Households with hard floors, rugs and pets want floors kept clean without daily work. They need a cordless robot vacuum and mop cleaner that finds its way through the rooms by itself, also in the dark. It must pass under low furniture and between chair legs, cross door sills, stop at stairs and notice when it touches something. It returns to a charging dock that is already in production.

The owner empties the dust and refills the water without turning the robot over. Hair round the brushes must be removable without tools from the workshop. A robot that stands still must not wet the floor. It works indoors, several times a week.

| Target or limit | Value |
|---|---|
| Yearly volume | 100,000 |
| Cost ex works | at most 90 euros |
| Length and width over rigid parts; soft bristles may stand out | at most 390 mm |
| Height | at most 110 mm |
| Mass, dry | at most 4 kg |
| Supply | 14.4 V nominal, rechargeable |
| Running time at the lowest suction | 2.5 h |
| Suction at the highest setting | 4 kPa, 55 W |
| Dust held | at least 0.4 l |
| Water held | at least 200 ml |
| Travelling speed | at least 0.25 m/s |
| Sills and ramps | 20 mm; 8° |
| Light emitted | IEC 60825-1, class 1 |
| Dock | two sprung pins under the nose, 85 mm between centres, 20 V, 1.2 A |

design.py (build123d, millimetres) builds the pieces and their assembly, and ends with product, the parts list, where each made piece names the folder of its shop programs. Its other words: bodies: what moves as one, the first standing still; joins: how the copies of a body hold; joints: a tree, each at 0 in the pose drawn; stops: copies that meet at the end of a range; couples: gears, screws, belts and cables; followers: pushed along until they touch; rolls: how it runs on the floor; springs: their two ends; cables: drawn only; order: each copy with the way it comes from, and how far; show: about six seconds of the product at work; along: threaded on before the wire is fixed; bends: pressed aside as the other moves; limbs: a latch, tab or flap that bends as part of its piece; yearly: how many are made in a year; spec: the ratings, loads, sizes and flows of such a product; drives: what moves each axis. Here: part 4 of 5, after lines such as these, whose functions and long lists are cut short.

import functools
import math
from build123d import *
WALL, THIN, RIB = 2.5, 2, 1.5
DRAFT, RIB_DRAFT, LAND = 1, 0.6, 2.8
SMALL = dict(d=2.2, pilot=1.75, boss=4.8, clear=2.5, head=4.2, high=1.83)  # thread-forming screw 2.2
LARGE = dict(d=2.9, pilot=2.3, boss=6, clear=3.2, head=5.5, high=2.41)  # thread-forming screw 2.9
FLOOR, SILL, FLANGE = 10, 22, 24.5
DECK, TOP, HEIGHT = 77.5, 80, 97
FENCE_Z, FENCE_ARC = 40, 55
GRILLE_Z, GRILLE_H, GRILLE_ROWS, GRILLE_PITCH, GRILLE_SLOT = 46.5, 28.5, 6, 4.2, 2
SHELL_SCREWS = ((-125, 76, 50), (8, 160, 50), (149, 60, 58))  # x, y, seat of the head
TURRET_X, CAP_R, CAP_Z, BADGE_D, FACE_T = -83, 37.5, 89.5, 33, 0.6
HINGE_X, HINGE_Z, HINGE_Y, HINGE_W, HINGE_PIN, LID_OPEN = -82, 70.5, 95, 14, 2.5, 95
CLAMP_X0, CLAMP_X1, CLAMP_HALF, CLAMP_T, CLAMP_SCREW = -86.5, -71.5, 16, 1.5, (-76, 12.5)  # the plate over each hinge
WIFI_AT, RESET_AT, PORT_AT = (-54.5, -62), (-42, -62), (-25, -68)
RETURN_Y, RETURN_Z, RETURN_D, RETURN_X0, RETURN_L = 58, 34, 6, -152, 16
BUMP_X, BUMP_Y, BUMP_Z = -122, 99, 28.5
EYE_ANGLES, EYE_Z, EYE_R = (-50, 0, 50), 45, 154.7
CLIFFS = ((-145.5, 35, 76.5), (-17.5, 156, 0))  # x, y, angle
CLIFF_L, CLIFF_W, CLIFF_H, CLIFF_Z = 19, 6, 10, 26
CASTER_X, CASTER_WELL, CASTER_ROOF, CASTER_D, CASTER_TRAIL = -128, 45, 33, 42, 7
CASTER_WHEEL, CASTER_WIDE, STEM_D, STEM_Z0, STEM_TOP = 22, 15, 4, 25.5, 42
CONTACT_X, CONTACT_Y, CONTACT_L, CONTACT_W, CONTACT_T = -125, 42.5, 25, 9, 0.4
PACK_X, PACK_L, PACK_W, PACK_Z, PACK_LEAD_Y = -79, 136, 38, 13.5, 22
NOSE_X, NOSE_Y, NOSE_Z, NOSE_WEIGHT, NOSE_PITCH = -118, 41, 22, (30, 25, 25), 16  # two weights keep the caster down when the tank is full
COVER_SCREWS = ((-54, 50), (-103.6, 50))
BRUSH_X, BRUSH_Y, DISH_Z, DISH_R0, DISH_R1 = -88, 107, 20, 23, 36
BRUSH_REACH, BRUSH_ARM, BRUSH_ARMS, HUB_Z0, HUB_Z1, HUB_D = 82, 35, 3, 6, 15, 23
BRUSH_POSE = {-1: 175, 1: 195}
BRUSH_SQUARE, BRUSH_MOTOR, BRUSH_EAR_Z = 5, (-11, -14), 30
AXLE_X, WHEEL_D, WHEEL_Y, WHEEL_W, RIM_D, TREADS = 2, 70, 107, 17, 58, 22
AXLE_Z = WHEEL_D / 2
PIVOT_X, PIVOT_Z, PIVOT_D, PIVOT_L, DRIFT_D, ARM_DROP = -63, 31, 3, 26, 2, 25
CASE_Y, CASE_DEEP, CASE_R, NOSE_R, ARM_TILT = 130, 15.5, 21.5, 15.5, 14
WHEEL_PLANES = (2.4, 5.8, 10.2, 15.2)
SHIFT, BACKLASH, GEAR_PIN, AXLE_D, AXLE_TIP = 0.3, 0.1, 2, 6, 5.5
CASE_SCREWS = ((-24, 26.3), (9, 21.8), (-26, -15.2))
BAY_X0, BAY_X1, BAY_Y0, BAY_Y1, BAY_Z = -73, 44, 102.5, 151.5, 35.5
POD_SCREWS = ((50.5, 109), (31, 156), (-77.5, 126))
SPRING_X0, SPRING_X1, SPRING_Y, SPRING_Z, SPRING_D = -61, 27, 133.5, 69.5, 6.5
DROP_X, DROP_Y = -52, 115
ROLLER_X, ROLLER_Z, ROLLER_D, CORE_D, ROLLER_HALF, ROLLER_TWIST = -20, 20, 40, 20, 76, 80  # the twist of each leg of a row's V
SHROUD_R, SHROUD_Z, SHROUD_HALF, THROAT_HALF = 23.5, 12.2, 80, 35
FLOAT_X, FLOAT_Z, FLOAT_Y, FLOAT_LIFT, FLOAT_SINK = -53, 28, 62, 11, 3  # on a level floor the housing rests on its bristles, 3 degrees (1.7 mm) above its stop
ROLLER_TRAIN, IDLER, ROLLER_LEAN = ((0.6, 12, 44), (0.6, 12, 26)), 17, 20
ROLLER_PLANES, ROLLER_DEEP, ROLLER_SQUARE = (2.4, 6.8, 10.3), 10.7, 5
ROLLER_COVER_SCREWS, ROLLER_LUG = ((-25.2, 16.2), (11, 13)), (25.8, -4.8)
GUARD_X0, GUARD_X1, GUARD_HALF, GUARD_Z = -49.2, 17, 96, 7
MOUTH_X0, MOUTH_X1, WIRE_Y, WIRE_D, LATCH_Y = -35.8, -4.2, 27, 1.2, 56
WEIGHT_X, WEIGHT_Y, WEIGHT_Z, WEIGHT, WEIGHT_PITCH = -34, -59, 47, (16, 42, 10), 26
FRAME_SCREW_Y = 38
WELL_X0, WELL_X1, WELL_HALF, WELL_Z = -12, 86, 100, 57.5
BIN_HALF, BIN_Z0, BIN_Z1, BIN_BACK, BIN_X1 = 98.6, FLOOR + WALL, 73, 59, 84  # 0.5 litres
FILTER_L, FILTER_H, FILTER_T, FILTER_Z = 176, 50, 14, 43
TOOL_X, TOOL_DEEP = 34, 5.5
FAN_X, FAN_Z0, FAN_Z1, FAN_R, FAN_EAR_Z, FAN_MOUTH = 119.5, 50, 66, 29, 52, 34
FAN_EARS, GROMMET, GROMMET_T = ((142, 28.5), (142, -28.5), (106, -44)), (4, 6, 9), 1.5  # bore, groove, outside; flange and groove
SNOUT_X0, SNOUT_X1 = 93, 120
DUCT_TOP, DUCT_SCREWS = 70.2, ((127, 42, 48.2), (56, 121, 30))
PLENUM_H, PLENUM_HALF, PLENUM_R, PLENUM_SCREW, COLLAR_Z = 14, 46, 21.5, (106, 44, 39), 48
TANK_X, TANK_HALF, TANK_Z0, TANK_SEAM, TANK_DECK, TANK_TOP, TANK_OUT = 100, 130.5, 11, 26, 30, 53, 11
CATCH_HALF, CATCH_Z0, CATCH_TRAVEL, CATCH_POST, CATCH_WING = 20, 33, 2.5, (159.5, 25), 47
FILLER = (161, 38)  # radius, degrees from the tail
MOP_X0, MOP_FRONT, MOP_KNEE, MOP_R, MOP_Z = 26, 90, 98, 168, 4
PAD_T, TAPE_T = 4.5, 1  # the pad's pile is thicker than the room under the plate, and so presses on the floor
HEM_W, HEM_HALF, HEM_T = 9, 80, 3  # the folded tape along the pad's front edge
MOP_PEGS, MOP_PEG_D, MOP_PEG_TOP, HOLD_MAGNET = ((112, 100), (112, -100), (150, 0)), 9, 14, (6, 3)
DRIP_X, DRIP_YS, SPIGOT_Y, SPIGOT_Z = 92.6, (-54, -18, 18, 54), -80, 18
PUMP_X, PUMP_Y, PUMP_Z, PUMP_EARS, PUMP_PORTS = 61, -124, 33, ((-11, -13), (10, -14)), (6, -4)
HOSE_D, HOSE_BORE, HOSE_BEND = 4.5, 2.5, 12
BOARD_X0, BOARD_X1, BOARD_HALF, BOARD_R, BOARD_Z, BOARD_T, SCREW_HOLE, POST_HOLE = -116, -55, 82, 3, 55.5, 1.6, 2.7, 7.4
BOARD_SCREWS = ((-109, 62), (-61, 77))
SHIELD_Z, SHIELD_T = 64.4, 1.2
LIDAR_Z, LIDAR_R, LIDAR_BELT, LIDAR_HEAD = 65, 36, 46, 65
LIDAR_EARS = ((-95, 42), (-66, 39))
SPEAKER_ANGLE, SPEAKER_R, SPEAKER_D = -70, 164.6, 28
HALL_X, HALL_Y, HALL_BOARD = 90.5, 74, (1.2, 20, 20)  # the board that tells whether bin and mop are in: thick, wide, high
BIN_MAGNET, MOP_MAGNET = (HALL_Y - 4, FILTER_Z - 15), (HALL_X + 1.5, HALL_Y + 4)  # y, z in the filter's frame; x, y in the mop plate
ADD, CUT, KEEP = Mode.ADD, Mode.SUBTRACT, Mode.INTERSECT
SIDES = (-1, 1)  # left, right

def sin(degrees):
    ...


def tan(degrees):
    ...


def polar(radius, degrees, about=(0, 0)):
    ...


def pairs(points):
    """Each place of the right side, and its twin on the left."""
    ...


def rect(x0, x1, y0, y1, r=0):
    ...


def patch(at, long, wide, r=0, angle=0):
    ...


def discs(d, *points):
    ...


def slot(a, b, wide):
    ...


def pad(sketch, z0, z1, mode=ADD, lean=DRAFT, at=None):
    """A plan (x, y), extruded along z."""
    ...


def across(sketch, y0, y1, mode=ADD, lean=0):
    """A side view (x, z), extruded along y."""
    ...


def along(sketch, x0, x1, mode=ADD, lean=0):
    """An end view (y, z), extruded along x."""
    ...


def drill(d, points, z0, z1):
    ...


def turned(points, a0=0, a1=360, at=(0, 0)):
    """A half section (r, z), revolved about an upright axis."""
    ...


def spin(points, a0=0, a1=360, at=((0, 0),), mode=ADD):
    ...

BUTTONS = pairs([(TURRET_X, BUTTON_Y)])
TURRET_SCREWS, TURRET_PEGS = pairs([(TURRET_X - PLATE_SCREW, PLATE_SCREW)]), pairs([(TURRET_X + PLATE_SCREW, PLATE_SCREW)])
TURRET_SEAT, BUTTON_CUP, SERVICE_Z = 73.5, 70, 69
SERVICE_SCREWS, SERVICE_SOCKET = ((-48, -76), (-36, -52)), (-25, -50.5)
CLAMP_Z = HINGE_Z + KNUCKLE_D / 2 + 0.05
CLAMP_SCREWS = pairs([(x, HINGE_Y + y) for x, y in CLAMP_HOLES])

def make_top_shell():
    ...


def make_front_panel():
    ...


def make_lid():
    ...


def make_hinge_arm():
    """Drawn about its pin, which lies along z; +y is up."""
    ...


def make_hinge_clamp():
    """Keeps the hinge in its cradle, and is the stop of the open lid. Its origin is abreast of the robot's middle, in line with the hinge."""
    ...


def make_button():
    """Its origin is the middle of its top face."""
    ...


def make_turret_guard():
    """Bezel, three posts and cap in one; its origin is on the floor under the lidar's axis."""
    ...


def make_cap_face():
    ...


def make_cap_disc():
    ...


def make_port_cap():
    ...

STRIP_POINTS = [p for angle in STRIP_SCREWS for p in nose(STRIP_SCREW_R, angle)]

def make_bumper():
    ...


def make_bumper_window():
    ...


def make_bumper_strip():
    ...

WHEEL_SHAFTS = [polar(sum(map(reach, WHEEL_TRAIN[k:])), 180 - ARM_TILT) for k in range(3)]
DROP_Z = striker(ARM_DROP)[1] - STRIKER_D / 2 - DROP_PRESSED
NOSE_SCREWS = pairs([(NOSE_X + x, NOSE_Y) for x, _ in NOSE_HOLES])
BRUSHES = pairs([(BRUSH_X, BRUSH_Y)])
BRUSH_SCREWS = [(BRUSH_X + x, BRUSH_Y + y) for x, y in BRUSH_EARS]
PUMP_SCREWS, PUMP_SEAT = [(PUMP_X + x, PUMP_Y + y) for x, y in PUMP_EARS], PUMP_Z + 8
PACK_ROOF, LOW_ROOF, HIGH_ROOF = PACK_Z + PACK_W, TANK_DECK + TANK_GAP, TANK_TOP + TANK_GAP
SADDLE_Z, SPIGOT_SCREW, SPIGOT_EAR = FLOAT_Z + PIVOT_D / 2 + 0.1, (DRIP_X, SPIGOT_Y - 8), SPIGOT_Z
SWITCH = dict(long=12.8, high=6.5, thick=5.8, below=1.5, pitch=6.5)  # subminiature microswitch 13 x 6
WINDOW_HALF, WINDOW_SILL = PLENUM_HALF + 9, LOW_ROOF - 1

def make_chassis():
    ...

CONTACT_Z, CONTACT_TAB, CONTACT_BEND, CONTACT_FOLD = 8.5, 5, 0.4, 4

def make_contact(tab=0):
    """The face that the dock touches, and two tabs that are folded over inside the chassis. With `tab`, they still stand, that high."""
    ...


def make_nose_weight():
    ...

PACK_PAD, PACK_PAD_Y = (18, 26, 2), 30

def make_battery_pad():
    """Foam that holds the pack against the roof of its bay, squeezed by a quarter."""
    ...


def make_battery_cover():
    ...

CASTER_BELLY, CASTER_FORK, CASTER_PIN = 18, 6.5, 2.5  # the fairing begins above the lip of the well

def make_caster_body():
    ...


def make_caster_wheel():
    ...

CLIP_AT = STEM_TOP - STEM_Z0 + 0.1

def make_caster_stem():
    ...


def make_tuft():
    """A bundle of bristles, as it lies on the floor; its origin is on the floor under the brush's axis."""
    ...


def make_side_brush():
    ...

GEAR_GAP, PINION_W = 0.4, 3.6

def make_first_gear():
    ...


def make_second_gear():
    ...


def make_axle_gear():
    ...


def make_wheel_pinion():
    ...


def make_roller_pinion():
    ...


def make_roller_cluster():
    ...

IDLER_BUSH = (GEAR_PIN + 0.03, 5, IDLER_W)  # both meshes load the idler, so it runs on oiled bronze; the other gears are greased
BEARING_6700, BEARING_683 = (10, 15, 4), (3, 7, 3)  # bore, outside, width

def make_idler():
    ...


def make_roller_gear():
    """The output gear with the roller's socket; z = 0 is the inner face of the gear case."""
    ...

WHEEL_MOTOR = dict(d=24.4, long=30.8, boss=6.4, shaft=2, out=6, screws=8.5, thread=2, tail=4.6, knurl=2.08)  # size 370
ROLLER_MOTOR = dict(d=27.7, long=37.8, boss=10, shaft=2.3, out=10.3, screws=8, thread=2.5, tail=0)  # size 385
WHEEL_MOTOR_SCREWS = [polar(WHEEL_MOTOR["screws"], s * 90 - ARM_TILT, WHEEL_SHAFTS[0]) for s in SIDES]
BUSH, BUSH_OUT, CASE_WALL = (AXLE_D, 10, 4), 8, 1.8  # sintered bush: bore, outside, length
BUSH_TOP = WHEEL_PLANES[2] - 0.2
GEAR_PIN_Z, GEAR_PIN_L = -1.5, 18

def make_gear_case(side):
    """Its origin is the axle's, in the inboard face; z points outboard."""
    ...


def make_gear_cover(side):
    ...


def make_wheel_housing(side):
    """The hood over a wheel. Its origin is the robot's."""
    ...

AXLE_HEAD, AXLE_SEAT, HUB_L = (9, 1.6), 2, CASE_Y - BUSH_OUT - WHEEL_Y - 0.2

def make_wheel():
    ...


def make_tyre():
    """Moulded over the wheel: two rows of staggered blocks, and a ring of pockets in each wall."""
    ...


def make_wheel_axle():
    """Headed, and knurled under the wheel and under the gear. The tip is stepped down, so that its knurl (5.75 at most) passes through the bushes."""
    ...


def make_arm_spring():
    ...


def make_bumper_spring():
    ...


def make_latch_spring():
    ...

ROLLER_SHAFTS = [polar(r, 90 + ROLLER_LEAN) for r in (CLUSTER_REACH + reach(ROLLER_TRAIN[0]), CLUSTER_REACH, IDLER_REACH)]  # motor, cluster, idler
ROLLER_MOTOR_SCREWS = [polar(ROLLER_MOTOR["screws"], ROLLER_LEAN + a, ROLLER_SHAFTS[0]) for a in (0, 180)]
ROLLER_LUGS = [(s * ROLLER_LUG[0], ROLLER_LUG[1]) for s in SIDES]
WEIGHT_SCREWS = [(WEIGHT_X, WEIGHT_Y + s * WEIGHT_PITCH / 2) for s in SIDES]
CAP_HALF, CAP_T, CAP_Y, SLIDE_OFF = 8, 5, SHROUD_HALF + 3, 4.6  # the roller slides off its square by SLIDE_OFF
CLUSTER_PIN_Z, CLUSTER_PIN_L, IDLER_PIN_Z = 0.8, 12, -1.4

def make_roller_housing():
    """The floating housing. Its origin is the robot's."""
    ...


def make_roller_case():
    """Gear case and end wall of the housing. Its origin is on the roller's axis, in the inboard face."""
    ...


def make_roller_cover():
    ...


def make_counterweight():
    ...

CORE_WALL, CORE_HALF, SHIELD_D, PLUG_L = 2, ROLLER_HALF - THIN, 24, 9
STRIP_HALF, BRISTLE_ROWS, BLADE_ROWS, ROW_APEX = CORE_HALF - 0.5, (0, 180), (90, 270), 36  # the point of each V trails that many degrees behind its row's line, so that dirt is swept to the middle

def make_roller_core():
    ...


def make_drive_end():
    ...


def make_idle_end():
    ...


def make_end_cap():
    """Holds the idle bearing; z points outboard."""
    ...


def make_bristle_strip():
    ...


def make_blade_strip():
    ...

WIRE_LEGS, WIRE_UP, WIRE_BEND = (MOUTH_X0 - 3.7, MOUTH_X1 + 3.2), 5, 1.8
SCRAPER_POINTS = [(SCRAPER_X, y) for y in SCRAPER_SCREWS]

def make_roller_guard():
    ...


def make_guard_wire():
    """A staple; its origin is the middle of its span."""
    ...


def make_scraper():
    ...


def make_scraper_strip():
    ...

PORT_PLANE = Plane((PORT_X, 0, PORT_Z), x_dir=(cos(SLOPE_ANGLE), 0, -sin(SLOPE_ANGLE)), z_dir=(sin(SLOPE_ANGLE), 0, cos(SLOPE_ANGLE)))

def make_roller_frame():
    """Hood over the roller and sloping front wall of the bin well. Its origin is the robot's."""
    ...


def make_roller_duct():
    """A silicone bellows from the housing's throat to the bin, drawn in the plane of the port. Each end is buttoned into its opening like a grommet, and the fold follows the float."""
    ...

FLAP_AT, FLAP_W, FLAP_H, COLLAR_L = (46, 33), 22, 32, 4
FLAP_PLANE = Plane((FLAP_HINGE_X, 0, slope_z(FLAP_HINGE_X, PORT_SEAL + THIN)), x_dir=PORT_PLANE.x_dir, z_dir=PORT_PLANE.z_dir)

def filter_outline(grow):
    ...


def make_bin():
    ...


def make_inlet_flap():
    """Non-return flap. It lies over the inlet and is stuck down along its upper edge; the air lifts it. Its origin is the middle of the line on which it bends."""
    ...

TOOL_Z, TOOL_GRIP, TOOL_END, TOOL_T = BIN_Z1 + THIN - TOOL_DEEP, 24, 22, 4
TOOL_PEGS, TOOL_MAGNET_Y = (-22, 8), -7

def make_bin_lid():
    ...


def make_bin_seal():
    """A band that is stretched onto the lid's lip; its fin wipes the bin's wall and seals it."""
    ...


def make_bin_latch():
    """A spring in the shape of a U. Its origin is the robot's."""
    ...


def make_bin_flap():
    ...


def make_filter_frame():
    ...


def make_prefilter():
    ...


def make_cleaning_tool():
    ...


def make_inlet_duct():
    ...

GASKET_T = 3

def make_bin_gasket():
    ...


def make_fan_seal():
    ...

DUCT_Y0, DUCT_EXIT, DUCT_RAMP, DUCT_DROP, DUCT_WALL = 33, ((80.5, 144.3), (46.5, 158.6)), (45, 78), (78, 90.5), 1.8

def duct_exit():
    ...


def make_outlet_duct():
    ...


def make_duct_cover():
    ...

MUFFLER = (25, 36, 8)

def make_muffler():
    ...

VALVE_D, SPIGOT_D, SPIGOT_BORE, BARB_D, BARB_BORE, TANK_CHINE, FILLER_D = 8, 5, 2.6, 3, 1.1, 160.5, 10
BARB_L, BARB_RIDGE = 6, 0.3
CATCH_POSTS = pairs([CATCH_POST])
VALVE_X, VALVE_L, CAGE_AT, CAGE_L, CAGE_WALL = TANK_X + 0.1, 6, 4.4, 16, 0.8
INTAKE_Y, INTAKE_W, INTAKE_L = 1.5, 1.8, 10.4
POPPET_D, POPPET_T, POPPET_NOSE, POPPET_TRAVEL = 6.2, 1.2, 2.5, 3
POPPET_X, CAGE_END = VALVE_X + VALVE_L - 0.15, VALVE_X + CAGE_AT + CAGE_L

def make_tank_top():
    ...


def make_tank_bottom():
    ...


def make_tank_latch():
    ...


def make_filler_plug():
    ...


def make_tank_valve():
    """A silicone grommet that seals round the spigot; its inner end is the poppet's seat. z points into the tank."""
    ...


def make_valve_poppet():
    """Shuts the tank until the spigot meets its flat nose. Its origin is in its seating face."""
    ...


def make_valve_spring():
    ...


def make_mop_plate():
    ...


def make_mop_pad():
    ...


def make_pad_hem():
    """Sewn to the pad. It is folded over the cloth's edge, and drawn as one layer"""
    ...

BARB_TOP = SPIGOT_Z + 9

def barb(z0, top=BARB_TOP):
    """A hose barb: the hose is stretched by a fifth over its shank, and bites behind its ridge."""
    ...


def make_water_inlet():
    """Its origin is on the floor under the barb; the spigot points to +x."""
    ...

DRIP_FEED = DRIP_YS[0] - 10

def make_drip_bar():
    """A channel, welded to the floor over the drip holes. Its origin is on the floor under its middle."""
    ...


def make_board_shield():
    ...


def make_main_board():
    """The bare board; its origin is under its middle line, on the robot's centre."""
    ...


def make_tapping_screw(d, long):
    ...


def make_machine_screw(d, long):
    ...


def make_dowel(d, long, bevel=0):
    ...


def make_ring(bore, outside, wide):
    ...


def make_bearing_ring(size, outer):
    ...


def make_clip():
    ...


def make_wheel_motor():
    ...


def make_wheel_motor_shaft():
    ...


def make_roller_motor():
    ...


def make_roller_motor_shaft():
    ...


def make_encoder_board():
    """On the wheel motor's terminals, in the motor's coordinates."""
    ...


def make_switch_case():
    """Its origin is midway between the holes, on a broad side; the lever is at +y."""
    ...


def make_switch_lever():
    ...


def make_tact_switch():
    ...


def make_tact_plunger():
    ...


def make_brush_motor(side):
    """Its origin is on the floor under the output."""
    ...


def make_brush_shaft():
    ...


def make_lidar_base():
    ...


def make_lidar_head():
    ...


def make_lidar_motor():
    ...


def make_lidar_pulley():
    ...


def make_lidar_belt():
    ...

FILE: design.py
def make_fan():
    """Scroll, motor and driver; its origin is on the floor under the axis."""
    x0, x1 = SNOUT_X0 - FAN_X + 0.15, SNOUT_X1 - FAN_X - 0.15
    ears = [(x - FAN_X, y) for x, y in FAN_EARS]
    with BuildPart() as fan:
        pad(discs(2 * FAN_R) + rect(x0, x1, 0, DUCT_Y0 + 5), FAN_Z0, FAN_Z1, lean=0)
        pad(discs(FAN_MOUTH - 0.6), COLLAR_Z - 2, FAN_Z0, lean=0)
        for ear in ears:
            pad(slot(ear, (0, 0), 10) - discs(GROMMET[1], ear), FAN_EAR_Z + GROMMET_T, FAN_EAR_Z + 2 * GROMMET_T, lean=0)
        pad(discs(27), FAN_Z1, FAN_Z1 + 5.5, lean=0)
        pad(patch((6, 0), 26, 30, 3), FAN_Z1 + 5.5, FAN_Z1 + 6.7, lean=0)  # driver board
        pad(patch((16, -6), 5, 9), FAN_Z1 + 2, FAN_Z1 + 5.5, lean=0)  # keyed socket
        pad(discs(2 * FAN_R - 3.2) + rect(x0 + 1.6, x1 - 1.6, 0, DUCT_Y0 + 6), FAN_Z0 + 1.5, FAN_Z1 - 1.5, CUT, 0)
        drill(FAN_MOUTH - 4, [(0, 0)], COLLAR_Z - 2, FAN_Z0 + 2)
        drill(3.06, [(0, 0)], FAN_Z0, FAN_Z1 + 5)
    return fan.part


def make_impeller():
    with BuildPart() as impeller:
        pad(discs(48), FAN_Z1 - 3.4, FAN_Z1 - 2, lean=0)
        pad(discs(3), FAN_Z1 - 3, FAN_Z1 + 4.9, lean=0)
        with BuildSketch() as blades:
            with PolarLocations(16.5, 11):
                Rectangle(15, 1, rotation=48)
        pad(blades.sketch & discs(47.8), FAN_Z0 + 2.2, FAN_Z1 - 3, lean=0)
    return impeller.part


def make_grommet():
    """The upper face of the fan's ear lies on z = 0."""
    (bore, groove, outside), t = (d / 2 for d in GROMMET), GROMMET_T
    with BuildPart() as grommet:
        with Locations((0, 0, t / 2), (0, 0, -1.5 * t)):
            Cylinder(outside, t)
        fillet(grommet.edges(), 0.4 * t)
        with Locations((0, 0, -t / 2)):
            Cylinder(groove, t)
            Cylinder(bore, 3 * t, mode=CUT)
        fillet(grommet.edges().filter_by(GeomType.CIRCLE).filter_by(lambda e: abs(e.radius - bore) < 0.01), 0.2 * t)
    return grommet.part


PUMP_R, PUMP_BARB = 13, 19.4


def make_pump():
    """Its origin is on the floor under its axis."""
    with BuildPart() as pump:
        pad(discs(2 * PUMP_R), PUMP_Z, PUMP_Z + 12, lean=0)
        for ear in PUMP_EARS:
            pad(slot(ear, (0, 0), 6.4) - discs(SMALL["clear"], ear), PUMP_SEAT, PUMP_SEAT + THIN, lean=0)
        add([Pos(0, y, PUMP_Z + 6) * Rot(0, 90, 0) * turned(barb(0, PUMP_BARB)) for y in PUMP_PORTS])
        pad(patch((0, 0), 10, 12, 1), PUMP_Z + 12, PUMP_Z + 21, lean=0)
        pad(discs(12) & patch((0, 0), 10, 13), PUMP_Z + 21, PUMP_Z + 36, lean=0)
        drill(2 * PUMP_R - 4, [(0, 0)], PUMP_Z + 1.5, PUMP_Z + 10.5)
        drill(3.06, [(0, 0)], PUMP_Z, PUMP_Z + 18)
        along(discs(BARB_BORE, *[(y, PUMP_Z + 6) for y in PUMP_PORTS]), 0, PUMP_BARB, CUT)
    return pump.part


def make_pump_rotor():
    with BuildPart() as rotor:
        pad(discs(3), PUMP_Z, PUMP_Z + 17.9, lean=0)
        pad(discs(12) + discs(6, *[polar(6.5, a) for a in (60, 180, 300)]), PUMP_Z + 1.7, PUMP_Z + 10.3, lean=0)
    return rotor.part


def hose(*points):
    with BuildPart() as tube:
        with BuildLine() as way:
            FilletPolyline(*points, radius=HOSE_BEND)
        with BuildSketch(Plane(points[0], z_dir=way.line % 0)):
            Circle(HOSE_D / 2)
            Circle(HOSE_BORE / 2, mode=CUT)
        sweep()
    return tube.part


def make_suction_hose():
    y, z = PUMP_Y + PUMP_PORTS[0], PUMP_Z + 6
    return hose((PUMP_X + PUMP_BARB - BARB_L, y, z), (DRIP_X, y, z), (DRIP_X, SPIGOT_Y, z), (DRIP_X, SPIGOT_Y, BARB_TOP - BARB_L))


def make_drip_hose():
    y, z = PUMP_Y + PUMP_PORTS[1], PUMP_Z + 6
    return hose((PUMP_X + PUMP_BARB - BARB_L, y, z), (DRIP_X, y, z), (DRIP_X, y + 28, z + 12), (DRIP_X, DRIP_FEED, z + 12), (DRIP_X, DRIP_FEED, BARB_TOP - BARB_L))


def make_strainer():
    """Its mesh windows face the tank's floor (+x), so that the pump draws the tank empty; its foot keeps them there."""
    with BuildPart() as strainer:
        spin([(SPIGOT_D / 2 + 0.85, 0), (4.4, 0), (4.4, CAGE_L), (0, CAGE_L), (0, CAGE_L - CAGE_WALL), (SPIGOT_D / 2 + 0.85, CAGE_L - CAGE_WALL)])
        pad(rect(0, SPIGOT_Z - TANK_Z0 - THIN - 0.1, -4, 4), CAGE_L - CAGE_WALL, CAGE_L, lean=0)
        for s in SIDES:
            along(patch((s * INTAKE_Y, CAGE_L / 2), INTAKE_W, INTAKE_L), 0, 5, CUT)
    return strainer.part


PACK_SOCKET, PACK_SOCKET_Z = (5.4, 10.4, 12), 14  # an XT30 with a signal pair, outside the cells


def make_battery():
    """Eight 18650 cells, two by two by two, with their straps and protection board, in a sleeve."""
    with BuildPart() as pack:
        across(patch((0, PACK_W / 2), PACK_W, PACK_W, 9.5), -PACK_L / 2, PACK_L / 2)
        pad(patch((-PACK_W / 2 - PACK_SOCKET[0] / 2, PACK_LEAD_Y), *PACK_SOCKET[:2]), PACK_SOCKET_Z, PACK_SOCKET_Z + PACK_SOCKET[2], lean=0)
    return pack.part


def make_hepa_filter():
    with BuildPart() as pack:
        pad(Pos(0, -FILTER_Z) * filter_outline(-1.5), 0, FILTER_T, lean=0)
        with BuildSketch() as pleats:
            with GridLocations(4, 0, 42, 1):
                Rectangle(1.6, FILTER_H - 7)
        pad(pleats.sketch, FILTER_T, 1, CUT, 0)
    return pack.part


def make_hepa_rim():
    """The filter's foam band, which seals in the frame and on the bin's collar."""
    with BuildPart() as rim:
        pad(Pos(0, -FILTER_Z) * (filter_outline(0.55) - filter_outline(-1.5)), -0.6, 7, lean=0)
    return rim.part


def make_magnet():
    return make_dowel(*HOLD_MAGNET, 0.15)


def make_tool_bristles():
    with BuildPart() as bristles:
        pad(rect(-10, 5, 0, 2), 0.5, 3.5, lean=0)
        for k in range(6):
            pad(patch((-9 + 2.6 * k, 8), 1.6, 14), 1, 3, lean=0)
    return bristles.part


def make_hook_tape():
    with BuildPart() as tape:
        pad(patch((0, 0), 25, 150, 2), 0, TAPE_T, lean=0)
    return tape.part


SOCKET_H = 4


def make_cliff_sensor():
    with BuildPart() as sensor:
        pad(patch((0, 0), CLIFF_L, CLIFF_W, 0.8), 0, CLIFF_H, lean=0)
        pad(discs(3.2, (-4.5, 0), (4.5, 0)), -1.5, 0, lean=0)  # emitter and receiver
        pad(patch((0, 0), 8.2, 4.2) - patch((0, 0), 6.6, 2.6), CLIFF_H, CLIFF_H + SOCKET_H, lean=0)  # keyed socket
    return sensor.part


def make_eye():
    """An infrared module that sits astride the fence. Its origin is the robot's; it looks along -x."""
    with BuildPart() as eye:
        pad(rect(-EYE_R - 5, -EYE_R + 3.5, -9, 9, 1), FENCE_Z - 3, EYE_Z + 6, lean=0)
        spin([(EYE_R - 1, FENCE_Z - 4), (EYE_R + 1, FENCE_Z - 4), (EYE_R + 1, FENCE_Z), (EYE_R - 1, FENCE_Z)], 170, 190, mode=CUT)
        along(discs(4.6, (-5.5, EYE_Z + 1), (0, EYE_Z + 1), (5.5, EYE_Z + 1)), -EYE_R - 4, -EYE_R - 7)
        pad(patch((-EYE_R, 0), 4.2, 9.4) - patch((-EYE_R, 0), 2.6, 7.8), EYE_Z + 6, EYE_Z + 6 + SOCKET_H, lean=0)  # keyed socket
    return eye.part


def make_hall_board():
    """Two Hall switches and their socket. Its origin is the robot's."""
    (thick, wide, high), z = HALL_BOARD, FLOOR + WALL
    with BuildPart() as board:
        pad(patch((HALL_X, HALL_Y), thick, wide), z, z + high, lean=0)
        along(patch(BIN_MAGNET, 3, 2.4), HALL_X, HALL_X - 1.7)
        pad(patch((HALL_X + 2, MOP_MAGNET[1]), 3, 4), z + 0.5, z + 2, lean=0)
        pad(patch((HALL_X + 2.6, HALL_Y), 4.2, 8.2), z + high - 5, z + high, lean=0)  # keyed socket
    return board.part


def make_speaker():
    with BuildPart() as speaker:
        spin([(0, -1.4), (6, -1.4), (SPEAKER_D / 2 - 2, 0), (SPEAKER_D / 2, 0), (SPEAKER_D / 2, -2.6), (6.75, -2.6), (6.75, -5), (0, -5)])
    return speaker.part


def make_service_board():
    """Wi-Fi key, reset switch and USB socket. Its origin is the robot's."""
    top = SERVICE_Z + 1
    with BuildPart() as board:
        pad(rect(WIFI_AT[0] - 5, PORT_AT[0] + 7, PORT_AT[1] - 12, RESET_AT[1] + 14, 2) - discs(SMALL["clear"], *SERVICE_SCREWS), SERVICE_Z, top, lean=0)
        pad(patch(WIFI_AT, 6, 6) + patch(RESET_AT, 4, 4) + (patch(PORT_AT, 3.4, 8) - patch(PORT_AT, 2, 7)), top, top + 4, lean=0)
        pad(discs(5.6, WIFI_AT), top + 4, DECK - 0.3, lean=0)
        pad(patch(SERVICE_SOCKET, 10.7, 4.2), SERVICE_Z, SERVICE_Z - SOCKET_H, lean=0)  # keyed socket
    return board.part


# ---------------------------------------------------------------- places

UP, DOWN, TO_TAIL = Rot(0, 0, 0), Rot(180, 0, 0), Rot(0, 90, 0)  # where a piece's z points
TANK = Pos(TANK_OUT, 0, 0)


def sideways(x, y, z, way):
    """A place whose z points to the left (-1) or to the right (1)."""
    return Plane((x, y, z), x_dir=(1, 0, 0), z_dir=(0, way, 0)).location


def in_arm(side, at=(0, 0), z=0):
    """A place in a wheel's gear case, turned along its row of shafts."""
    return sideways(AXLE_X, side * CASE_Y, AXLE_Z, side) * Pos(at[0], -side * at[1], z) * Rot(0, 0, side * ARM_TILT)


def in_roller_case(at=(0, 0), z=0):
    return sideways(ROLLER_X, SHROUD_HALF, ROLLER_Z, 1) * Pos(at[0], -at[1], z) * Rot(0, 0, 90 - ROLLER_LEAN)


def on_roller(y, way):
    return sideways(ROLLER_X, y, ROLLER_Z, way)


def on_brush(side):
    return Pos(BRUSH_X, side * BRUSH_Y) * Rot(0, 0, BRUSH_POSE[side])


def facing_tail(x, y, z):
    return Pos(x, y, z) * Plane.YZ.location


def in_valve(x):
    return TANK * Pos(x, SPIGOT_Y, SPIGOT_Z) * TO_TAIL


def level(points, z, way=UP):
    return [Pos(p[0], p[1], z) * way for p in points]


def spot(place, *local):
    return tuple((place * Pos(*local or (0, 0, 0))).position)


BUMP_SWITCHES = [Plane((BUMP_X, s * BUMP_Y, BUMP_Z + SWITCH["thick"] * (s > 0)), x_dir=(0, -s, 0), z_dir=(0, 0, -s)).location for s in SIDES]
DROP_SWITCHES = [Plane((DROP_X - s * SWITCH["thick"] / 2, s * DROP_Y, DROP_Z), x_dir=(0, s, 0), z_dir=(s, 0, 0)).location for s in SIDES]
TURRET, LIDAR, LIDAR_MOTOR = Pos(TURRET_X, 0), Pos(TURRET_X, 0, LIDAR_Z), Pos(TURRET_X - LIDAR_BELT, 0, LIDAR_Z)
BOARD_TOP, FILTER_X = BOARD_Z + BOARD_T, BIN_BACK + THIN
WASHER, FAN_WASHER, FAN_SLEEVE, MAGNET = (2.7, 6, 0.5), (3.2, 7, 0.5), (3, GROMMET[0], 3 * GROMMET_T), (1.95, 13, 2.5)  # bore, outside, length
HINGE_PIN_L, CASTER_PIN_L = 20, 20
HOOK_TAPES = ((50, 0), (130, 0))


if __name__ == "__main__":
    short, medium, long = (make_tapping_screw(SMALL["d"], size) for size in (6.5, 9.5, 16))
    stout, stout_long, weight_screw = (make_tapping_screw(LARGE["d"], size) for size in (9.5, 13, 32))
    hinge_arm, button, contact, side_brush, tuft, brush_shaft = make_hinge_arm(), make_button(), make_contact(), make_side_brush(), make_tuft(), make_brush_shaft()
    wheel, tyre, axle, wheel_pinion, first_gear, second_gear, axle_gear = make_wheel(), make_tyre(), make_wheel_axle(), make_wheel_pinion(), make_first_gear(), make_second_gear(), make_axle_gear()
    wheel_motor, wheel_motor_shaft, encoder, switch, lever = make_wheel_motor(), make_wheel_motor_shaft(), make_encoder_board(), make_switch_case(), make_switch_lever()
    bristle_strip, blade_strip, grommet, cliff_sensor, eye = make_bristle_strip(), make_blade_strip(), make_grommet(), make_cliff_sensor(), make_eye()
    assembly = Compound(children=[
        Pos() * make_chassis(),  # Chassis-1
        Pos() * make_top_shell(),  # Top shell-1
        Pos() * make_front_panel(),  # Front panel-1
        Pos() * make_lid(),  # Lid-1
        *[sideways(HINGE_X, s * HINGE_Y, HINGE_Z, -1) * hinge_arm for s in SIDES],  # Hinge arm
        *[sideways(HINGE_X, s * HINGE_Y + HINGE_PIN_L / 2, HINGE_Z, -1) * make_dowel(HINGE_PIN, HINGE_PIN_L) for s in SIDES],  # Hinge pin
        *[Pos(0, s * HINGE_Y, CLAMP_Z) * make_hinge_clamp() for s in SIDES],  # Hinge clamp
        *[p * short for p in level(CLAMP_SCREWS, CLAMP_Z + CLAMP_T)],  # Clamp screw
        *[p * button for p in level(BUTTONS, TOP)],  # Button
        TURRET * make_turret_guard(),  # Turret guard-1
        TURRET * Pos(0, 0, HEIGHT - FACE_T) * make_cap_face(),  # Cap face-1
        TURRET * Pos(0, 0, HEIGHT - FACE_T) * make_cap_disc(),  # Cap disc-1
        *[p * short for p in level(TURRET_SCREWS, TURRET_SEAT + 1.8)],  # Turret screw
        Pos(*PORT_AT, DECK) * make_port_cap(),  # Port cap-1
        Pos() * make_service_board(),  # Service board-1
        *[p * short for p in level(SERVICE_SCREWS, SERVICE_Z, DOWN)],  # Service screw
        *[Pos(p) * DOWN * stout_long for p in pairs(SHELL_SCREWS)],  # Shell screw
        Pos() * make_bumper(),  # Bumper-1
        Pos() * make_bumper_window(),  # Bumper window-1
        Pos() * make_bumper_strip(),  # Bumper strip-1
        *[p * short for p in level(STRIP_POINTS, SILL + 2, DOWN)],  # Strip screw
        *[Pos(RETURN_X0, s * RETURN_Y, RETURN_Z) * TO_TAIL * make_bumper_spring() for s in SIDES],  # Bumper spring
        *[p * switch for p in BUMP_SWITCHES],  # Bump switch
        *[p * lever for p in BUMP_SWITCHES],  # Bump lever
        *[p * switch for p in DROP_SWITCHES],  # Drop switch
        *[p * lever for p in DROP_SWITCHES],  # Drop lever
        *[Pos(x, s * y, CLIFF_Z) * Rot(0, 0, s * angle) * cliff_sensor for x, y, angle in CLIFFS for s in SIDES],  # Cliff sensor
        *[Rot(0, 0, angle) * eye for angle in EYE_ANGLES],  # Infrared eye
        Rot(0, 0, SPEAKER_ANGLE) * Pos(SPEAKER_R, 0, GRILLE_Z) * TO_TAIL * make_speaker(),  # Speaker-1
        Pos() * make_hall_board(),  # Hall board-1
        *[Pos(CONTACT_X, s * CONTACT_Y, CONTACT_Z) * contact for s in SIDES],  # Charging contact
        *[Pos(NOSE_X, s * NOSE_Y, NOSE_Z) * make_nose_weight() for s in SIDES],  # Nose weight
        *[p * weight_screw for p in level(NOSE_SCREWS, NOSE_Z + NOSE_WEIGHT[2])],  # Nose screw
        Pos(PACK_X, 0, PACK_ROOF - PACK_W) * make_battery(),  # Battery-1
        *[Pos(PACK_X, s * PACK_PAD_Y, FLOOR + THIN) * make_battery_pad() for s in SIDES],  # Battery pad
        Pos() * make_battery_cover(),  # Battery cover-1
        *[p * short for p in level(pairs(COVER_SCREWS), FLOOR + 2, DOWN)],  # Battery screw
        Pos(CASTER_X, 0) * make_caster_body(),  # Caster body-1
        Pos(CASTER_X, 0, STEM_Z0) * make_caster_stem(),  # Caster stem-1
        Pos(CASTER_X, 0, STEM_Z0 + CLIP_AT) * make_clip(),  # Caster clip-1
        sideways(CASTER_X + CASTER_TRAIL, 0, CASTER_WHEEL / 2, -1) * make_caster_wheel(),  # Caster wheel-1
        sideways(CASTER_X + CASTER_TRAIL, CASTER_PIN_L / 2, CASTER_WHEEL / 2, -1) * make_dowel(CASTER_PIN, CASTER_PIN_L),  # Caster pin-1
        Pos(*BRUSHES[0]) * make_brush_motor(-1),  # Left brush motor-1
        Pos(*BRUSHES[1]) * make_brush_motor(1),  # Right brush motor-1
        on_brush(-1) * brush_shaft,  # Left brush shaft-1
        on_brush(1) * brush_shaft,  # Right brush shaft-1
        *[p * short for p in level(pairs(BRUSH_SCREWS), BRUSH_EAR_Z + THIN)],  # Brush motor screw
        on_brush(-1) * side_brush,  # Left side brush-1
        on_brush(1) * side_brush,  # Right side brush-1
        *[on_brush(s) * Rot(0, 0, 360 * k / BRUSH_ARMS) * tuft for s in SIDES for k in range(BRUSH_ARMS)],  # Tuft
        sideways(AXLE_X, -CASE_Y, AXLE_Z, -1) * make_gear_case(-1),  # Left gear case-1
        sideways(AXLE_X, CASE_Y, AXLE_Z, 1) * make_gear_case(1),  # Right gear case-1
        sideways(AXLE_X, -CASE_Y, AXLE_Z, -1) * make_gear_cover(-1),  # Left gear cover-1
        sideways(AXLE_X, CASE_Y, AXLE_Z, 1) * make_gear_cover(1),  # Right gear cover-1
        *[in_arm(s, at, CASE_DEEP + 1.1) * short for s in SIDES for at in CASE_SCREWS],  # Gear case screw
        *[in_arm(s, WHEEL_SHAFTS[0]) * wheel_motor for s in SIDES],  # Wheel motor
        *[in_arm(s, WHEEL_SHAFTS[0]) * wheel_motor_shaft for s in SIDES],  # Wheel motor shaft
        *[in_arm(s, at, THIN) * make_machine_screw(WHEEL_MOTOR["thread"], 4) for s in SIDES for at in WHEEL_MOTOR_SCREWS],  # Wheel motor screw
        *[in_arm(s, WHEEL_SHAFTS[0]) * encoder for s in SIDES],  # Encoder
        *[in_arm(s, WHEEL_SHAFTS[0], -WHEEL_MOTOR["long"] - WHEEL_MOTOR["tail"]) * make_ring(*MAGNET) for s in SIDES],  # Encoder magnet
        *[in_arm(s, WHEEL_SHAFTS[0], WHEEL_PLANES[0]) * wheel_pinion for s in SIDES],  # Wheel pinion
        *[in_arm(s, WHEEL_SHAFTS[1], WHEEL_PLANES[0]) * first_gear for s in SIDES],  # First gear
        *[in_arm(s, WHEEL_SHAFTS[2], WHEEL_PLANES[1]) * second_gear for s in SIDES],  # Second gear
        *[in_arm(s, z=WHEEL_PLANES[2]) * axle_gear for s in SIDES],  # Axle gear
        *[in_arm(s, at, GEAR_PIN_Z) * make_dowel(GEAR_PIN, GEAR_PIN_L) for s in SIDES for at in WHEEL_SHAFTS[1:]],  # Gear pin
        *[in_arm(s, z=z) * make_ring(*BUSH) for s in SIDES for z in (-BUSH_OUT, BUSH_TOP - BUSH[2])],  # Axle bush
        *[sideways(AXLE_X, s * (WHEEL_Y + AXLE_SEAT), AXLE_Z, s) * axle for s in SIDES],  # Wheel axle
        *[sideways(AXLE_X, s * WHEEL_Y, AXLE_Z, s) * wheel for s in SIDES],  # Wheel
        *[sideways(AXLE_X, s * (WHEEL_Y + WHEEL_W / 2), AXLE_Z, s) * tyre for s in SIDES],  # Tyre
        *[sideways(PIVOT_X, s * BAY_Y1, PIVOT_Z, -s) * make_dowel(PIVOT_D, PIVOT_L) for s in SIDES],  # Arm shaft
        *[Pos(SPRING_X0, s * SPRING_Y, SPRING_Z) * TO_TAIL * make_arm_spring() for s in SIDES],  # Arm spring
        Pos() * make_wheel_housing(-1),  # Left wheel housing-1
        Pos() * make_wheel_housing(1),  # Right wheel housing-1
        *[p * stout for p in level(pairs(POD_SCREWS), BAY_Z + THIN)],  # Wheel housing screw
        Pos() * make_roller_housing(),  # Roller housing-1
        *[sideways(FLOAT_X, s * (FLOAT_Y - 4), FLOAT_Z, s) * make_dowel(PIVOT_D, 8) for s in SIDES],  # Float pin
        Pos(WEIGHT_X, WEIGHT_Y, WEIGHT_Z) * make_counterweight(),  # Counterweight-1
        *[p * long for p in level(WEIGHT_SCREWS, WEIGHT_Z + WEIGHT[2])],  # Weight screw
        on_roller(SHROUD_HALF, 1) * make_roller_case(),  # Roller case-1
        on_roller(SHROUD_HALF, 1) * make_roller_cover(),  # Roller cover-1
        *[in_roller_case(at, THIN) * short for at in ROLLER_LUGS],  # Roller case screw
        *[in_roller_case(at, ROLLER_DEEP + 1.1) * short for at in ROLLER_COVER_SCREWS],  # Roller cover screw
        in_roller_case(ROLLER_SHAFTS[0]) * make_roller_motor(),  # Roller motor-1
        in_roller_case(ROLLER_SHAFTS[0]) * make_roller_motor_shaft(),  # Roller motor shaft-1
        *[in_roller_case(at, THIN) * make_machine_screw(ROLLER_MOTOR["thread"], 5) for at in ROLLER_MOTOR_SCREWS],  # Roller motor screw
        in_roller_case(ROLLER_SHAFTS[0], ROLLER_PLANES[2] - PINION_W) * make_roller_pinion(),  # Roller pinion-1
        in_roller_case(ROLLER_SHAFTS[1], ROLLER_PLANES[2]) * DOWN * make_roller_cluster(),  # Roller cluster-1
        in_roller_case(ROLLER_SHAFTS[1], CLUSTER_PIN_Z) * make_dowel(GEAR_PIN, CLUSTER_PIN_L),  # Cluster pin-1
        in_roller_case(ROLLER_SHAFTS[2], ROLLER_PLANES[0]) * make_idler(),  # Idler-1
        in_roller_case(ROLLER_SHAFTS[2], ROLLER_PLANES[0]) * make_ring(*IDLER_BUSH),  # Idler bush-1
        in_roller_case(ROLLER_SHAFTS[2], IDLER_PIN_Z) * make_dowel(GEAR_PIN, 8),  # Idler pin-1
        in_roller_case() * make_roller_gear(),  # Roller gear-1

        in_roller_case(z=1 - BEARING_6700[2]) * make_bearing_ring(BEARING_6700, True),  # Drive bearing outer-1
        in_roller_case(z=1 - BEARING_6700[2]) * make_bearing_ring(BEARING_6700, False),  # Drive bearing inner-1
        on_roller(0, 1) * make_roller_core(),  # Roller core-1
        in_roller_case(z=CORE_HALF - SHROUD_HALF) * make_drive_end(),  # Drive end-1
        on_roller(-CORE_HALF, -1) * make_idle_end(),  # Idle end-1
        on_roller(-CAP_Y - BEARING_683[2], 1) * make_dowel(BEARING_683[0], 16),  # Idle pin-1
        on_roller(-CAP_Y, -1) * make_bearing_ring(BEARING_683, True),  # Idle bearing outer-1
        on_roller(-CAP_Y, -1) * make_bearing_ring(BEARING_683, False),  # Idle bearing inner-1
        on_roller(-CAP_Y, -1) * make_end_cap(),  # End cap-1
        *[on_roller(0, 1) * Rot(0, 0, a) * bristle_strip for a in BRISTLE_ROWS],  # Bristle strip
        *[on_roller(0, 1) * Rot(0, 0, a) * blade_strip for a in BLADE_ROWS],  # Blade strip
        Pos() * make_roller_guard(),  # Roller guard-1
        *[Pos(sum(WIRE_LEGS) / 2, s * WIRE_Y, GUARD_Z - WIRE_BEND) * make_guard_wire() for s in SIDES],  # Guard wire
        Pos() * make_scraper(),  # Scraper-1
        Pos() * make_scraper_strip(),  # Scraper strip-1
        *[p * short for p in level(SCRAPER_POINTS, GUARD_Z + 1.9, DOWN)],  # Scraper screw
        Pos() * make_roller_frame(),  # Roller frame-1
        *[Pos(FLOAT_X, s * FRAME_SCREW_Y, SADDLE_Z + THIN) * medium for s in SIDES],  # Frame screw
        PORT_PLANE.location * make_roller_duct(),  # Roller duct-1
        Pos() * make_bin(),  # Bin-1
        Pos() * make_bin_lid(),  # Bin lid-1
        Pos() * make_bin_seal(),  # Bin seal-1
        Pos() * make_bin_latch(),  # Bin latch-1
        sideways(FLAP_AT[0], (BIN_Z1 - FLAP_AT[1]) * tan(RIB_DRAFT) - BIN_HALF, FLAP_AT[1], -1) * Rot(RIB_DRAFT, 0, 0) * make_bin_flap(),  # Bin flap-1
        FLAP_PLANE.location * make_inlet_flap(),  # Inlet flap-1
        Pos() * make_filter_frame(),  # Filter frame-1
        Pos(BIN_X1 - HOLD_MAGNET[1], *BIN_MAGNET) * TO_TAIL * make_magnet(),  # Bin magnet-1
        facing_tail(FILTER_X, 0, FILTER_Z) * make_prefilter(),  # Prefilter-1
        facing_tail(FILTER_X + COLLAR_L, 0, FILTER_Z) * make_hepa_filter(),  # HEPA filter-1
        facing_tail(FILTER_X + COLLAR_L, 0, FILTER_Z) * make_hepa_rim(),  # HEPA rim-1
        Pos(TOOL_X, 0, TOOL_Z) * make_cleaning_tool(),  # Cleaning tool-1
        *[Pos(TOOL_X, TOOL_MAGNET_Y, z) * make_magnet() for z in (TOOL_Z - HOLD_MAGNET[1], TOOL_Z)],  # Tool magnet
        Pos(TOOL_X, TOOL_END, TOOL_Z) * make_tool_bristles(),  # Tool bristles-1
        Pos() * make_inlet_duct(),  # Inlet duct-1
        Pos(PLENUM_SCREW) * Pos(0, 0, THIN) * short,  # Inlet duct screw-1
        facing_tail(WELL_X1 - GASKET_T, 0, (WINDOW_SILL + WELL_Z) / 2) * make_bin_gasket(),  # Bin gasket-1
        Pos(FAN_X, 0, COLLAR_Z) * make_fan_seal(),  # Fan seal-1
        Pos(FAN_X, 0) * make_fan(),  # Fan-1
        Pos(FAN_X, 0) * make_impeller(),  # Impeller-1
        *[p * grommet for p in level(FAN_EARS, FAN_EAR_Z + 2 * GROMMET_T)],  # Fan grommet
        *[p * make_ring(*FAN_SLEEVE) for p in level(FAN_EARS, FAN_EAR_Z)],  # Fan sleeve
        *[p * make_ring(*FAN_WASHER) for p in level(FAN_EARS, FAN_EAR_Z + FAN_SLEEVE[2])],  # Fan washer
        *[p * stout_long for p in level(FAN_EARS, FAN_EAR_Z + FAN_SLEEVE[2] + FAN_WASHER[2])],  # Fan screw
        Pos() * make_outlet_duct(),  # Outlet duct-1
        Pos() * make_duct_cover(),  # Duct cover-1
        *[Pos(x, y, seat + DUCT_WALL) * short for x, y, seat in DUCT_SCREWS],  # Outlet duct screw
        duct_exit().location * Pos(0, -DUCT_WALL, DUCT_SCREWS[1][2] + DUCT_WALL + MUFFLER[1] / 2) * Rot(90, 0, 0) * make_muffler(),  # Muffler-1
        TANK * make_tank_top(),  # Tank top-1
        TANK * make_tank_bottom(),  # Tank bottom-1
        TANK * make_tank_latch(),  # Tank latch-1
        *[TANK * p * make_latch_spring() for p in level(CATCH_POSTS, TANK_DECK)],  # Latch spring
        *[TANK * p * make_ring(*WASHER) for p in level(CATCH_POSTS, CATCH_WING)],  # Latch washer
        *[TANK * p * short for p in level(CATCH_POSTS, CATCH_WING + WASHER[2])],  # Latch screw
        TANK * Pos(*polar(*FILLER), TANK_TOP) * Rot(0, 0, FILLER[1] - 90) * make_filler_plug(),  # Filler plug-1
        in_valve(VALVE_X) * make_tank_valve(),  # Tank valve-1
        in_valve(POPPET_X) * make_valve_poppet(),  # Valve poppet-1
        in_valve(POPPET_X + POPPET_T) * make_valve_spring(),  # Valve spring-1
        in_valve(VALVE_X + CAGE_AT) * make_strainer(),  # Strainer-1
        *[TANK * p * make_magnet() for p in level(MOP_PEGS, MOP_PEG_TOP)],  # Tank magnet
        *[TANK * p * make_magnet() for p in level(MOP_PEGS, MOP_PEG_TOP - HOLD_MAGNET[1]) + level([MOP_MAGNET], MOP_Z + THIN)],  # Mop magnet
        TANK * make_mop_plate(),  # Mop plate-1
        *[TANK * p * make_hook_tape() for p in level(HOOK_TAPES, MOP_Z - TAPE_T)],  # Hook tape
        TANK * make_mop_pad(),  # Mop pad-1
        TANK * Pos(0, 0, MOP_Z - HEM_T) * make_pad_hem(),  # Pad hem-1
        Pos(DRIP_X, SPIGOT_Y) * make_water_inlet(),  # Water inlet-1
        Pos(*SPIGOT_SCREW, SPIGOT_EAR + THIN) * short,  # Inlet screw-1
        Pos(DRIP_X, 0) * make_drip_bar(),  # Drip bar-1
        Pos(PUMP_X, PUMP_Y) * make_pump(),  # Pump-1
        Pos(PUMP_X, PUMP_Y) * make_pump_rotor(),  # Pump rotor-1
        *[p * short for p in level(PUMP_SCREWS, PUMP_SEAT + THIN)],  # Pump screw
        Pos() * make_suction_hose(),  # Suction hose-1
        Pos() * make_drip_hose(),  # Drip hose-1
        Pos(0, 0, BOARD_Z) * make_main_board(),  # Main board-1
        *[p * make_tact_switch() for p in level(BUTTONS, BOARD_TOP)],  # Key switch
        *[p * make_tact_plunger() for p in level(BUTTONS, BOARD_TOP)],  # Key plunger
        Pos() * make_board_shield(),  # Board shield-1
        *[p * medium for p in level(pairs(BOARD_SCREWS), BOARD_TOP + SHIELD_T)],  # Board screw
        LIDAR * make_lidar_base(),  # Lidar base-1
        LIDAR * make_lidar_head(),  # Lidar head-1
        LIDAR_MOTOR * make_lidar_motor(),  # Lidar motor-1
        LIDAR_MOTOR * make_lidar_pulley(),  # Lidar pulley-1
        LIDAR * make_lidar_belt(),  # Lidar belt-1
        *[p * stout for p in level(pairs(LIDAR_EARS), LIDAR_Z + 2.2)],  # Lidar screw
    ])


# ---------------------------------------------------------------- product

X, Y, Z = (1, 0, 0), (0, 1, 0), (0, 0, 1)
ABOVE, BELOW, AHEAD, BEHIND, LEFT, RIGHT = Z, (0, 0, -1), (-1, 0, 0), X, (0, -1, 0), Y
HANDS = ((-1, 1, "left"), (1, 2, "right"))  # side, number of the copy, name
BLACK, MATT, SILVER, WHITE, SMOKE, TEAL = "#101011 plastic", "#1c1c1e plastic", "#7d7e82 paint", "#ecebe6 plastic", "#4a5058 clear", "#2fa8a0 plastic"


def made(material, finish, *names, **more):
    return {name: {"folder": name.lower().replace(" ", "_"), "material": material, "finish": finish, **more} for name in names}


def standard(size, *names, **more):
    return {name: {"bought": size, **more} for name in names}


def unit(description, *parts, **more):
    """A unit as it is sold: name, finish and grams of each of its parts."""
    return {name: {"bought": description, "finish": finish, "grams": grams, **more} for name, finish, grams in parts}


def tapped(size):
    return [{"male": False, "d": size["thread"], "pitch": 0.4 if size["thread"] == 2 else 0.45, "from": [0, s * size["screws"], 0], "to": [0, s * size["screws"], -4]} for s in SIDES]


def every(name, count, first=1):
    return [f"{name}-{k}" for k in range(first, first + count)]


def share(name, count, n):
    """The copies of the first (left) or second (right) side."""
    return every(name, count, 1 + (n - 1) * count)


def one(*names, n=1):
    return [f"{name}-{n}" for name in names]


def joined(how, onto, *copies):
    return [[copy, onto, how] for copy in copies]


def hinge(name, on, at, axis, **more):
    return {"name": name, "type": "hinge", "on": on, "moves": name, "at": list(at), "axis": list(axis), **more}


def slide(name, on, at, axis, travel, **more):
    return {"name": name, "type": "slide", "on": on, "moves": name, "at": list(at), "axis": list(axis), "range": travel, **more}


def put(copies, way=None, travel=0, **more):
    return {"put": [copies] if isinstance(copies, str) else copies, **({"from": list(way), "travel": travel} if way else {}), **more}


def group(name, steps, way=None, travel=0, **more):
    return [{"group": name, "steps": steps}, put("@" + name, way, travel, **more)]


def cables(d, colours, start, *points, end, to="frame"):
    """Leads side by side, one of each colour. They leave the first point along `start` and enter the last, which may lie on another body, along `end`."""
    ways = [Vector(start)] + [(Vector(b) - Vector(a)).normalized() for a, b in zip(points, points[2:])] + [Vector(end)]
    bodies, colours = ["frame"] * (len(points) - 1) + [to], colours.split()
    spread = 0.52 * d / sin(180 / len(colours)) if len(colours) > 1 else 0
    beside, leads = Vector(Y if abs(start[1]) < 0.5 else X), [[] for _ in colours]
    for on, at, way in zip(bodies, points, ways):
        beside = (beside - way * beside.dot(way)).normalized()
        for k, lead in enumerate(leads):
            a, b = polar(spread, 360 * k / len(colours))
            lead.append([on, list(Vector(at) + beside * a + way.cross(beside) * b), list(way)])
    return [{"d": d, "finish": colour + " rubber", "through": lead} for colour, lead in zip(colours, leads)]


PIECES = {
    **made("ABS", MATT, "Chassis", "Bumper", "Bumper strip", "Battery cover", "Caster body", "Left wheel housing", "Right wheel housing", "Wheel", "Roller housing", "Roller guard", "Scraper strip", "Roller frame",
           "Inlet duct", "Outlet duct", "Duct cover", "Mop plate", "Tank latch", "Water inlet", "Drip bar", "Filter frame", "Cleaning tool", "Drive end", "Idle end", "End cap", "Roller core"),
    **made("ABS", BLACK, "Top shell", "Button"),
    **made("ABS", SILVER, "Front panel", "Lid"),
    **made("ABS", "#b9bbc0 paint", "Turret guard"),
    **made("ABS V0", MATT, "Board shield"),
    **made("ABS", SMOKE, "Tank top", "Tank bottom"),
    **made("ABS", "#b8bcc0 clear", "Bin", "Bin lid"),
    **made("PC", "#0b0b0c plastic", "Bumper window"),
    **made("PC", MATT, "Hinge arm", "Bin latch"),
    **made("PC-ABS", MATT, "Left gear case", "Right gear case", "Left gear cover", "Right gear cover", "Roller case", "Roller cover"),
    **made("acetal (POM)", WHITE, "First gear", "Second gear", "Axle gear", "Roller cluster", "Idler", "Roller gear", "Valve poppet"),
    **made("acetal (POM)", MATT, "Caster wheel"),
    **made("TPE", "#232325 rubber", "Tyre", "Scraper", "Port cap"),
    **made("TPU", "#1d1d20 rubber", "Left side brush", "Right side brush", folder="side_brush"),
    **made("silicone", "#2a2a2c rubber", "Roller duct", "Filler plug", "Tank valve", "Bin seal"),
    **made("silicone", "#c0281e rubber", "Bin flap"),
    **made("rubber", "#232325 rubber", "Inlet flap"),
    **made("foam", "#202020 foam", "Prefilter", "Bin gasket", "Fan seal", "Muffler", "Battery pad"),
    **made("fabric", "#3aa6d8 fabric", "Mop pad"),
    **made("fabric", "#86cdee fabric", "Pad hem"),
    **made("aluminium 5052-H32", "#c9cbd2 aluminium", "Cap face"),
    **made("aluminium 5052-H32", "#77787c aluminium", "Cap disc"),
    **made("brass C260", "nickel", "Charging contact", set=True),
    **made("brass C360", "brass", "Wheel pinion", "Roller pinion"),
    **made("stainless steel 304", "stainless steel", "Caster stem", "Guard wire", "Arm spring", "Bumper spring", "Latch spring", "Valve spring", "Hinge clamp"),
    **made("cold-heading steel C10C", "nickel", "Wheel axle"),
    **made("mild steel S235", "zinc steel", "Counterweight", "Nose weight"),
    **made("FR4", "green plastic", "Main board"),
    **standard("TAPPING 2.2x6.5", "Turret screw", "Clamp screw", "Service screw", "Strip screw", "Battery screw", "Brush motor screw", "Gear case screw", "Roller case screw", "Roller cover screw", "Scraper screw",
               "Inlet duct screw", "Outlet duct screw", "Latch screw", "Inlet screw", "Pump screw"),
    **standard("TAPPING 2.2x9.5", "Frame screw", "Board screw"),
    **standard("TAPPING 2.2x16", "Weight screw"),
    **standard("TAPPING 2.9x9.5", "Wheel housing screw", "Lidar screw"),
    **standard("TAPPING 2.9x13", "Shell screw", "Fan screw"),
    **standard("TAPPING 2.9x32", "Nose screw"),
    **standard("ISO7045 M2x4", "Wheel motor screw"),  # the motors' screws are bought with a patch of thread-locker
    **standard("ISO7045 M2.5x5", "Roller motor screw"),
    **standard("ISO7089 M2.5", "Latch washer"),
    **standard("ISO7089 M3", "Fan washer"),
    **standard("MAGNET 6x3", "Tank magnet", "Mop magnet", "Tool magnet", "Bin magnet"),
    **standard("DIN6799 3.2", "Caster clip"),
    **standard("BEARING 683", "Idle bearing outer", "Idle bearing inner"),
    **{name: {"bought": "ISO2338 " + size} for name, size in (("Arm shaft", "3x26"), ("Gear pin", "2x18"), ("Cluster pin", "2x12"))},  # these are shut in at both ends
    **{name: {"bought": f"knurled pin {size}, stainless steel", "finish": "stainless steel", "grams": grams}  # the knurl lies in the seat, and is not drawn
       for name, size, grams in (("Hinge pin", "2.5 x 20", 0.8), ("Caster pin", "2.5 x 20", 0.8), ("Float pin", "3 x 8", 0.4), ("Idle pin", "3 x 16", 0.9), ("Idler pin", "2 x 8", 0.2))},
    **unit("ball bearing 6700-2RS, 10 x 15 x 4", ("Drive bearing outer", "steel", 1.2), ("Drive bearing inner", "steel", 0.7)),
    **unit("sintered bronze bush 6 x 10 x 4", ("Axle bush", "bronze", 1.4)),
    **unit("sintered bronze bush 2 x 5 x 4, oil-impregnated", ("Idler bush", "bronze", 0.45)),
    **unit("DC motor 370, 12 V 6 W, 7000 rpm, with knurled shaft and rear shaft", ("Wheel motor", "zinc steel", 51), threads=tapped(WHEEL_MOTOR)),
    **unit("DC motor 370, 12 V 6 W, 7000 rpm, with knurled shaft and rear shaft", ("Wheel motor shaft", "steel", 1)),
    **unit("DC motor 385, 14.4 V 12 W, 10500 rpm", ("Roller motor", "zinc steel", 72), threads=tapped(ROLLER_MOTOR)),
    **unit("DC motor 385, 14.4 V 12 W, 10500 rpm", ("Roller motor shaft", "steel", 1.6)),
    **unit("two-channel Hall encoder board 3.3 V for a 370 motor", ("Encoder", "green plastic", 2)),
    **unit("plastic-bonded multipole encoder magnet 13 x 2 x 2.5", ("Encoder magnet", "black plastic", 1.1)),
    **unit("side-brush gear motor 12 V 2 W, 65:1, left", ("Left brush motor", MATT, 46), ("Left brush shaft", TEAL, 2)),
    **unit("side-brush gear motor 12 V 2 W, 65:1, right", ("Right brush motor", MATT, 46), ("Right brush shaft", TEAL, 2)),
    **unit("brushless fan motor 14.4 V 55 W, 30000 rpm, with driver, impeller and scroll, 4000 Pa", ("Fan", MATT, 105), ("Impeller", WHITE, 30)),
    **unit("peristaltic pump with gear motor 5 V 1 W", ("Pump", WHITE, 24), ("Pump rotor", WHITE, 4)),
    **unit("360 degree laser distance sensor 5 V 2 W, class 1, with motor and belt", ("Lidar base", BLACK, 55), ("Lidar head", BLACK, 75), ("Lidar motor", "zinc steel", 20), ("Lidar pulley", WHITE, 0.6)),
    **unit("round rubber belt 1.4 x 190", ("Lidar belt", "black rubber", 0.5), material="rubber"),
    **unit("subminiature microswitch 13 x 6 with lever, 30 V 0.1 A", ("Bump switch", BLACK, 0.7), ("Bump lever", "stainless steel", 0.1), ("Drop switch", BLACK, 0.7), ("Drop lever", "stainless steel", 0.1)),
    **unit("tact switch 6 x 6, 32 V 50 mA, with peg for a cap", ("Key switch", BLACK, 0.2), ("Key plunger", BLACK, 0.1)),
    **unit("lithium-ion battery 14.4 V 5200 mAh, 4S2P 18650, with protection and thermistor", ("Battery", "#2f6fb0 plastic", 395)),
    **unit("infrared cliff sensor 3.3 V", ("Cliff sensor", BLACK, 1.5)),
    **unit("infrared obstacle and dock sensor 3.3 V", ("Infrared eye", BLACK, 2.5)),
    **unit("two-channel Hall switch board 3.3 V", ("Hall board", "green plastic", 1.2)),
    **unit("loudspeaker 28 mm, 8 ohm 1 W", ("Speaker", BLACK, 6)),
    **unit("micro-USB and key module 3.3 V", ("Service board", "green plastic", 5)),
    **unit("pleated filter H11, 173 x 47 x 14, with foam rim", ("HEPA filter", "white paper", 20)),
    **unit("pleated filter H11, 173 x 47 x 14, with foam rim", ("HEPA rim", "#202020 foam", 0.7), material="foam"),
    **unit("rubber grommet for a 6 mm hole, 6 x 4, 1.5 mm panel", ("Fan grommet", "black rubber", 0.23), material="rubber", flexible=True),
    **unit("steel spacer sleeve 3 x 4 x 4.5", ("Fan sleeve", "zinc steel", 0.2)),
    **unit("silicone hose 2.5 x 4.5", ("Suction hose", "#e8e8e4 rubber", 0.8), ("Drip hose", "#e8e8e4 rubber", 1.3), material="silicone", tube=HOSE_D),
    **unit("mesh strainer 9 x 16, with bottom intake", ("Strainer", WHITE, 0.4)),
    **unit("hook tape 25 mm", ("Hook tape", "black fabric", 1.5), material="fabric"),
    **unit("tuft of nylon bristles 0.2 mm", ("Tuft", "#17150f plastic", 0.3), material="PA6", flexible=True),
    **unit("bristle strip 10 mm, nylon in a soft TPE back with studs", ("Bristle strip", "#6b5fa8 plastic", 4), material="TPE"),
    **unit("rubber blade strip 10 mm, with studs", ("Blade strip", "#4a4c50 rubber", 4), material="rubber"),
    **unit("row of nylon bristles 16 mm", ("Tool bristles", BLACK, 0.4), material="PA6", flexible=True),
}
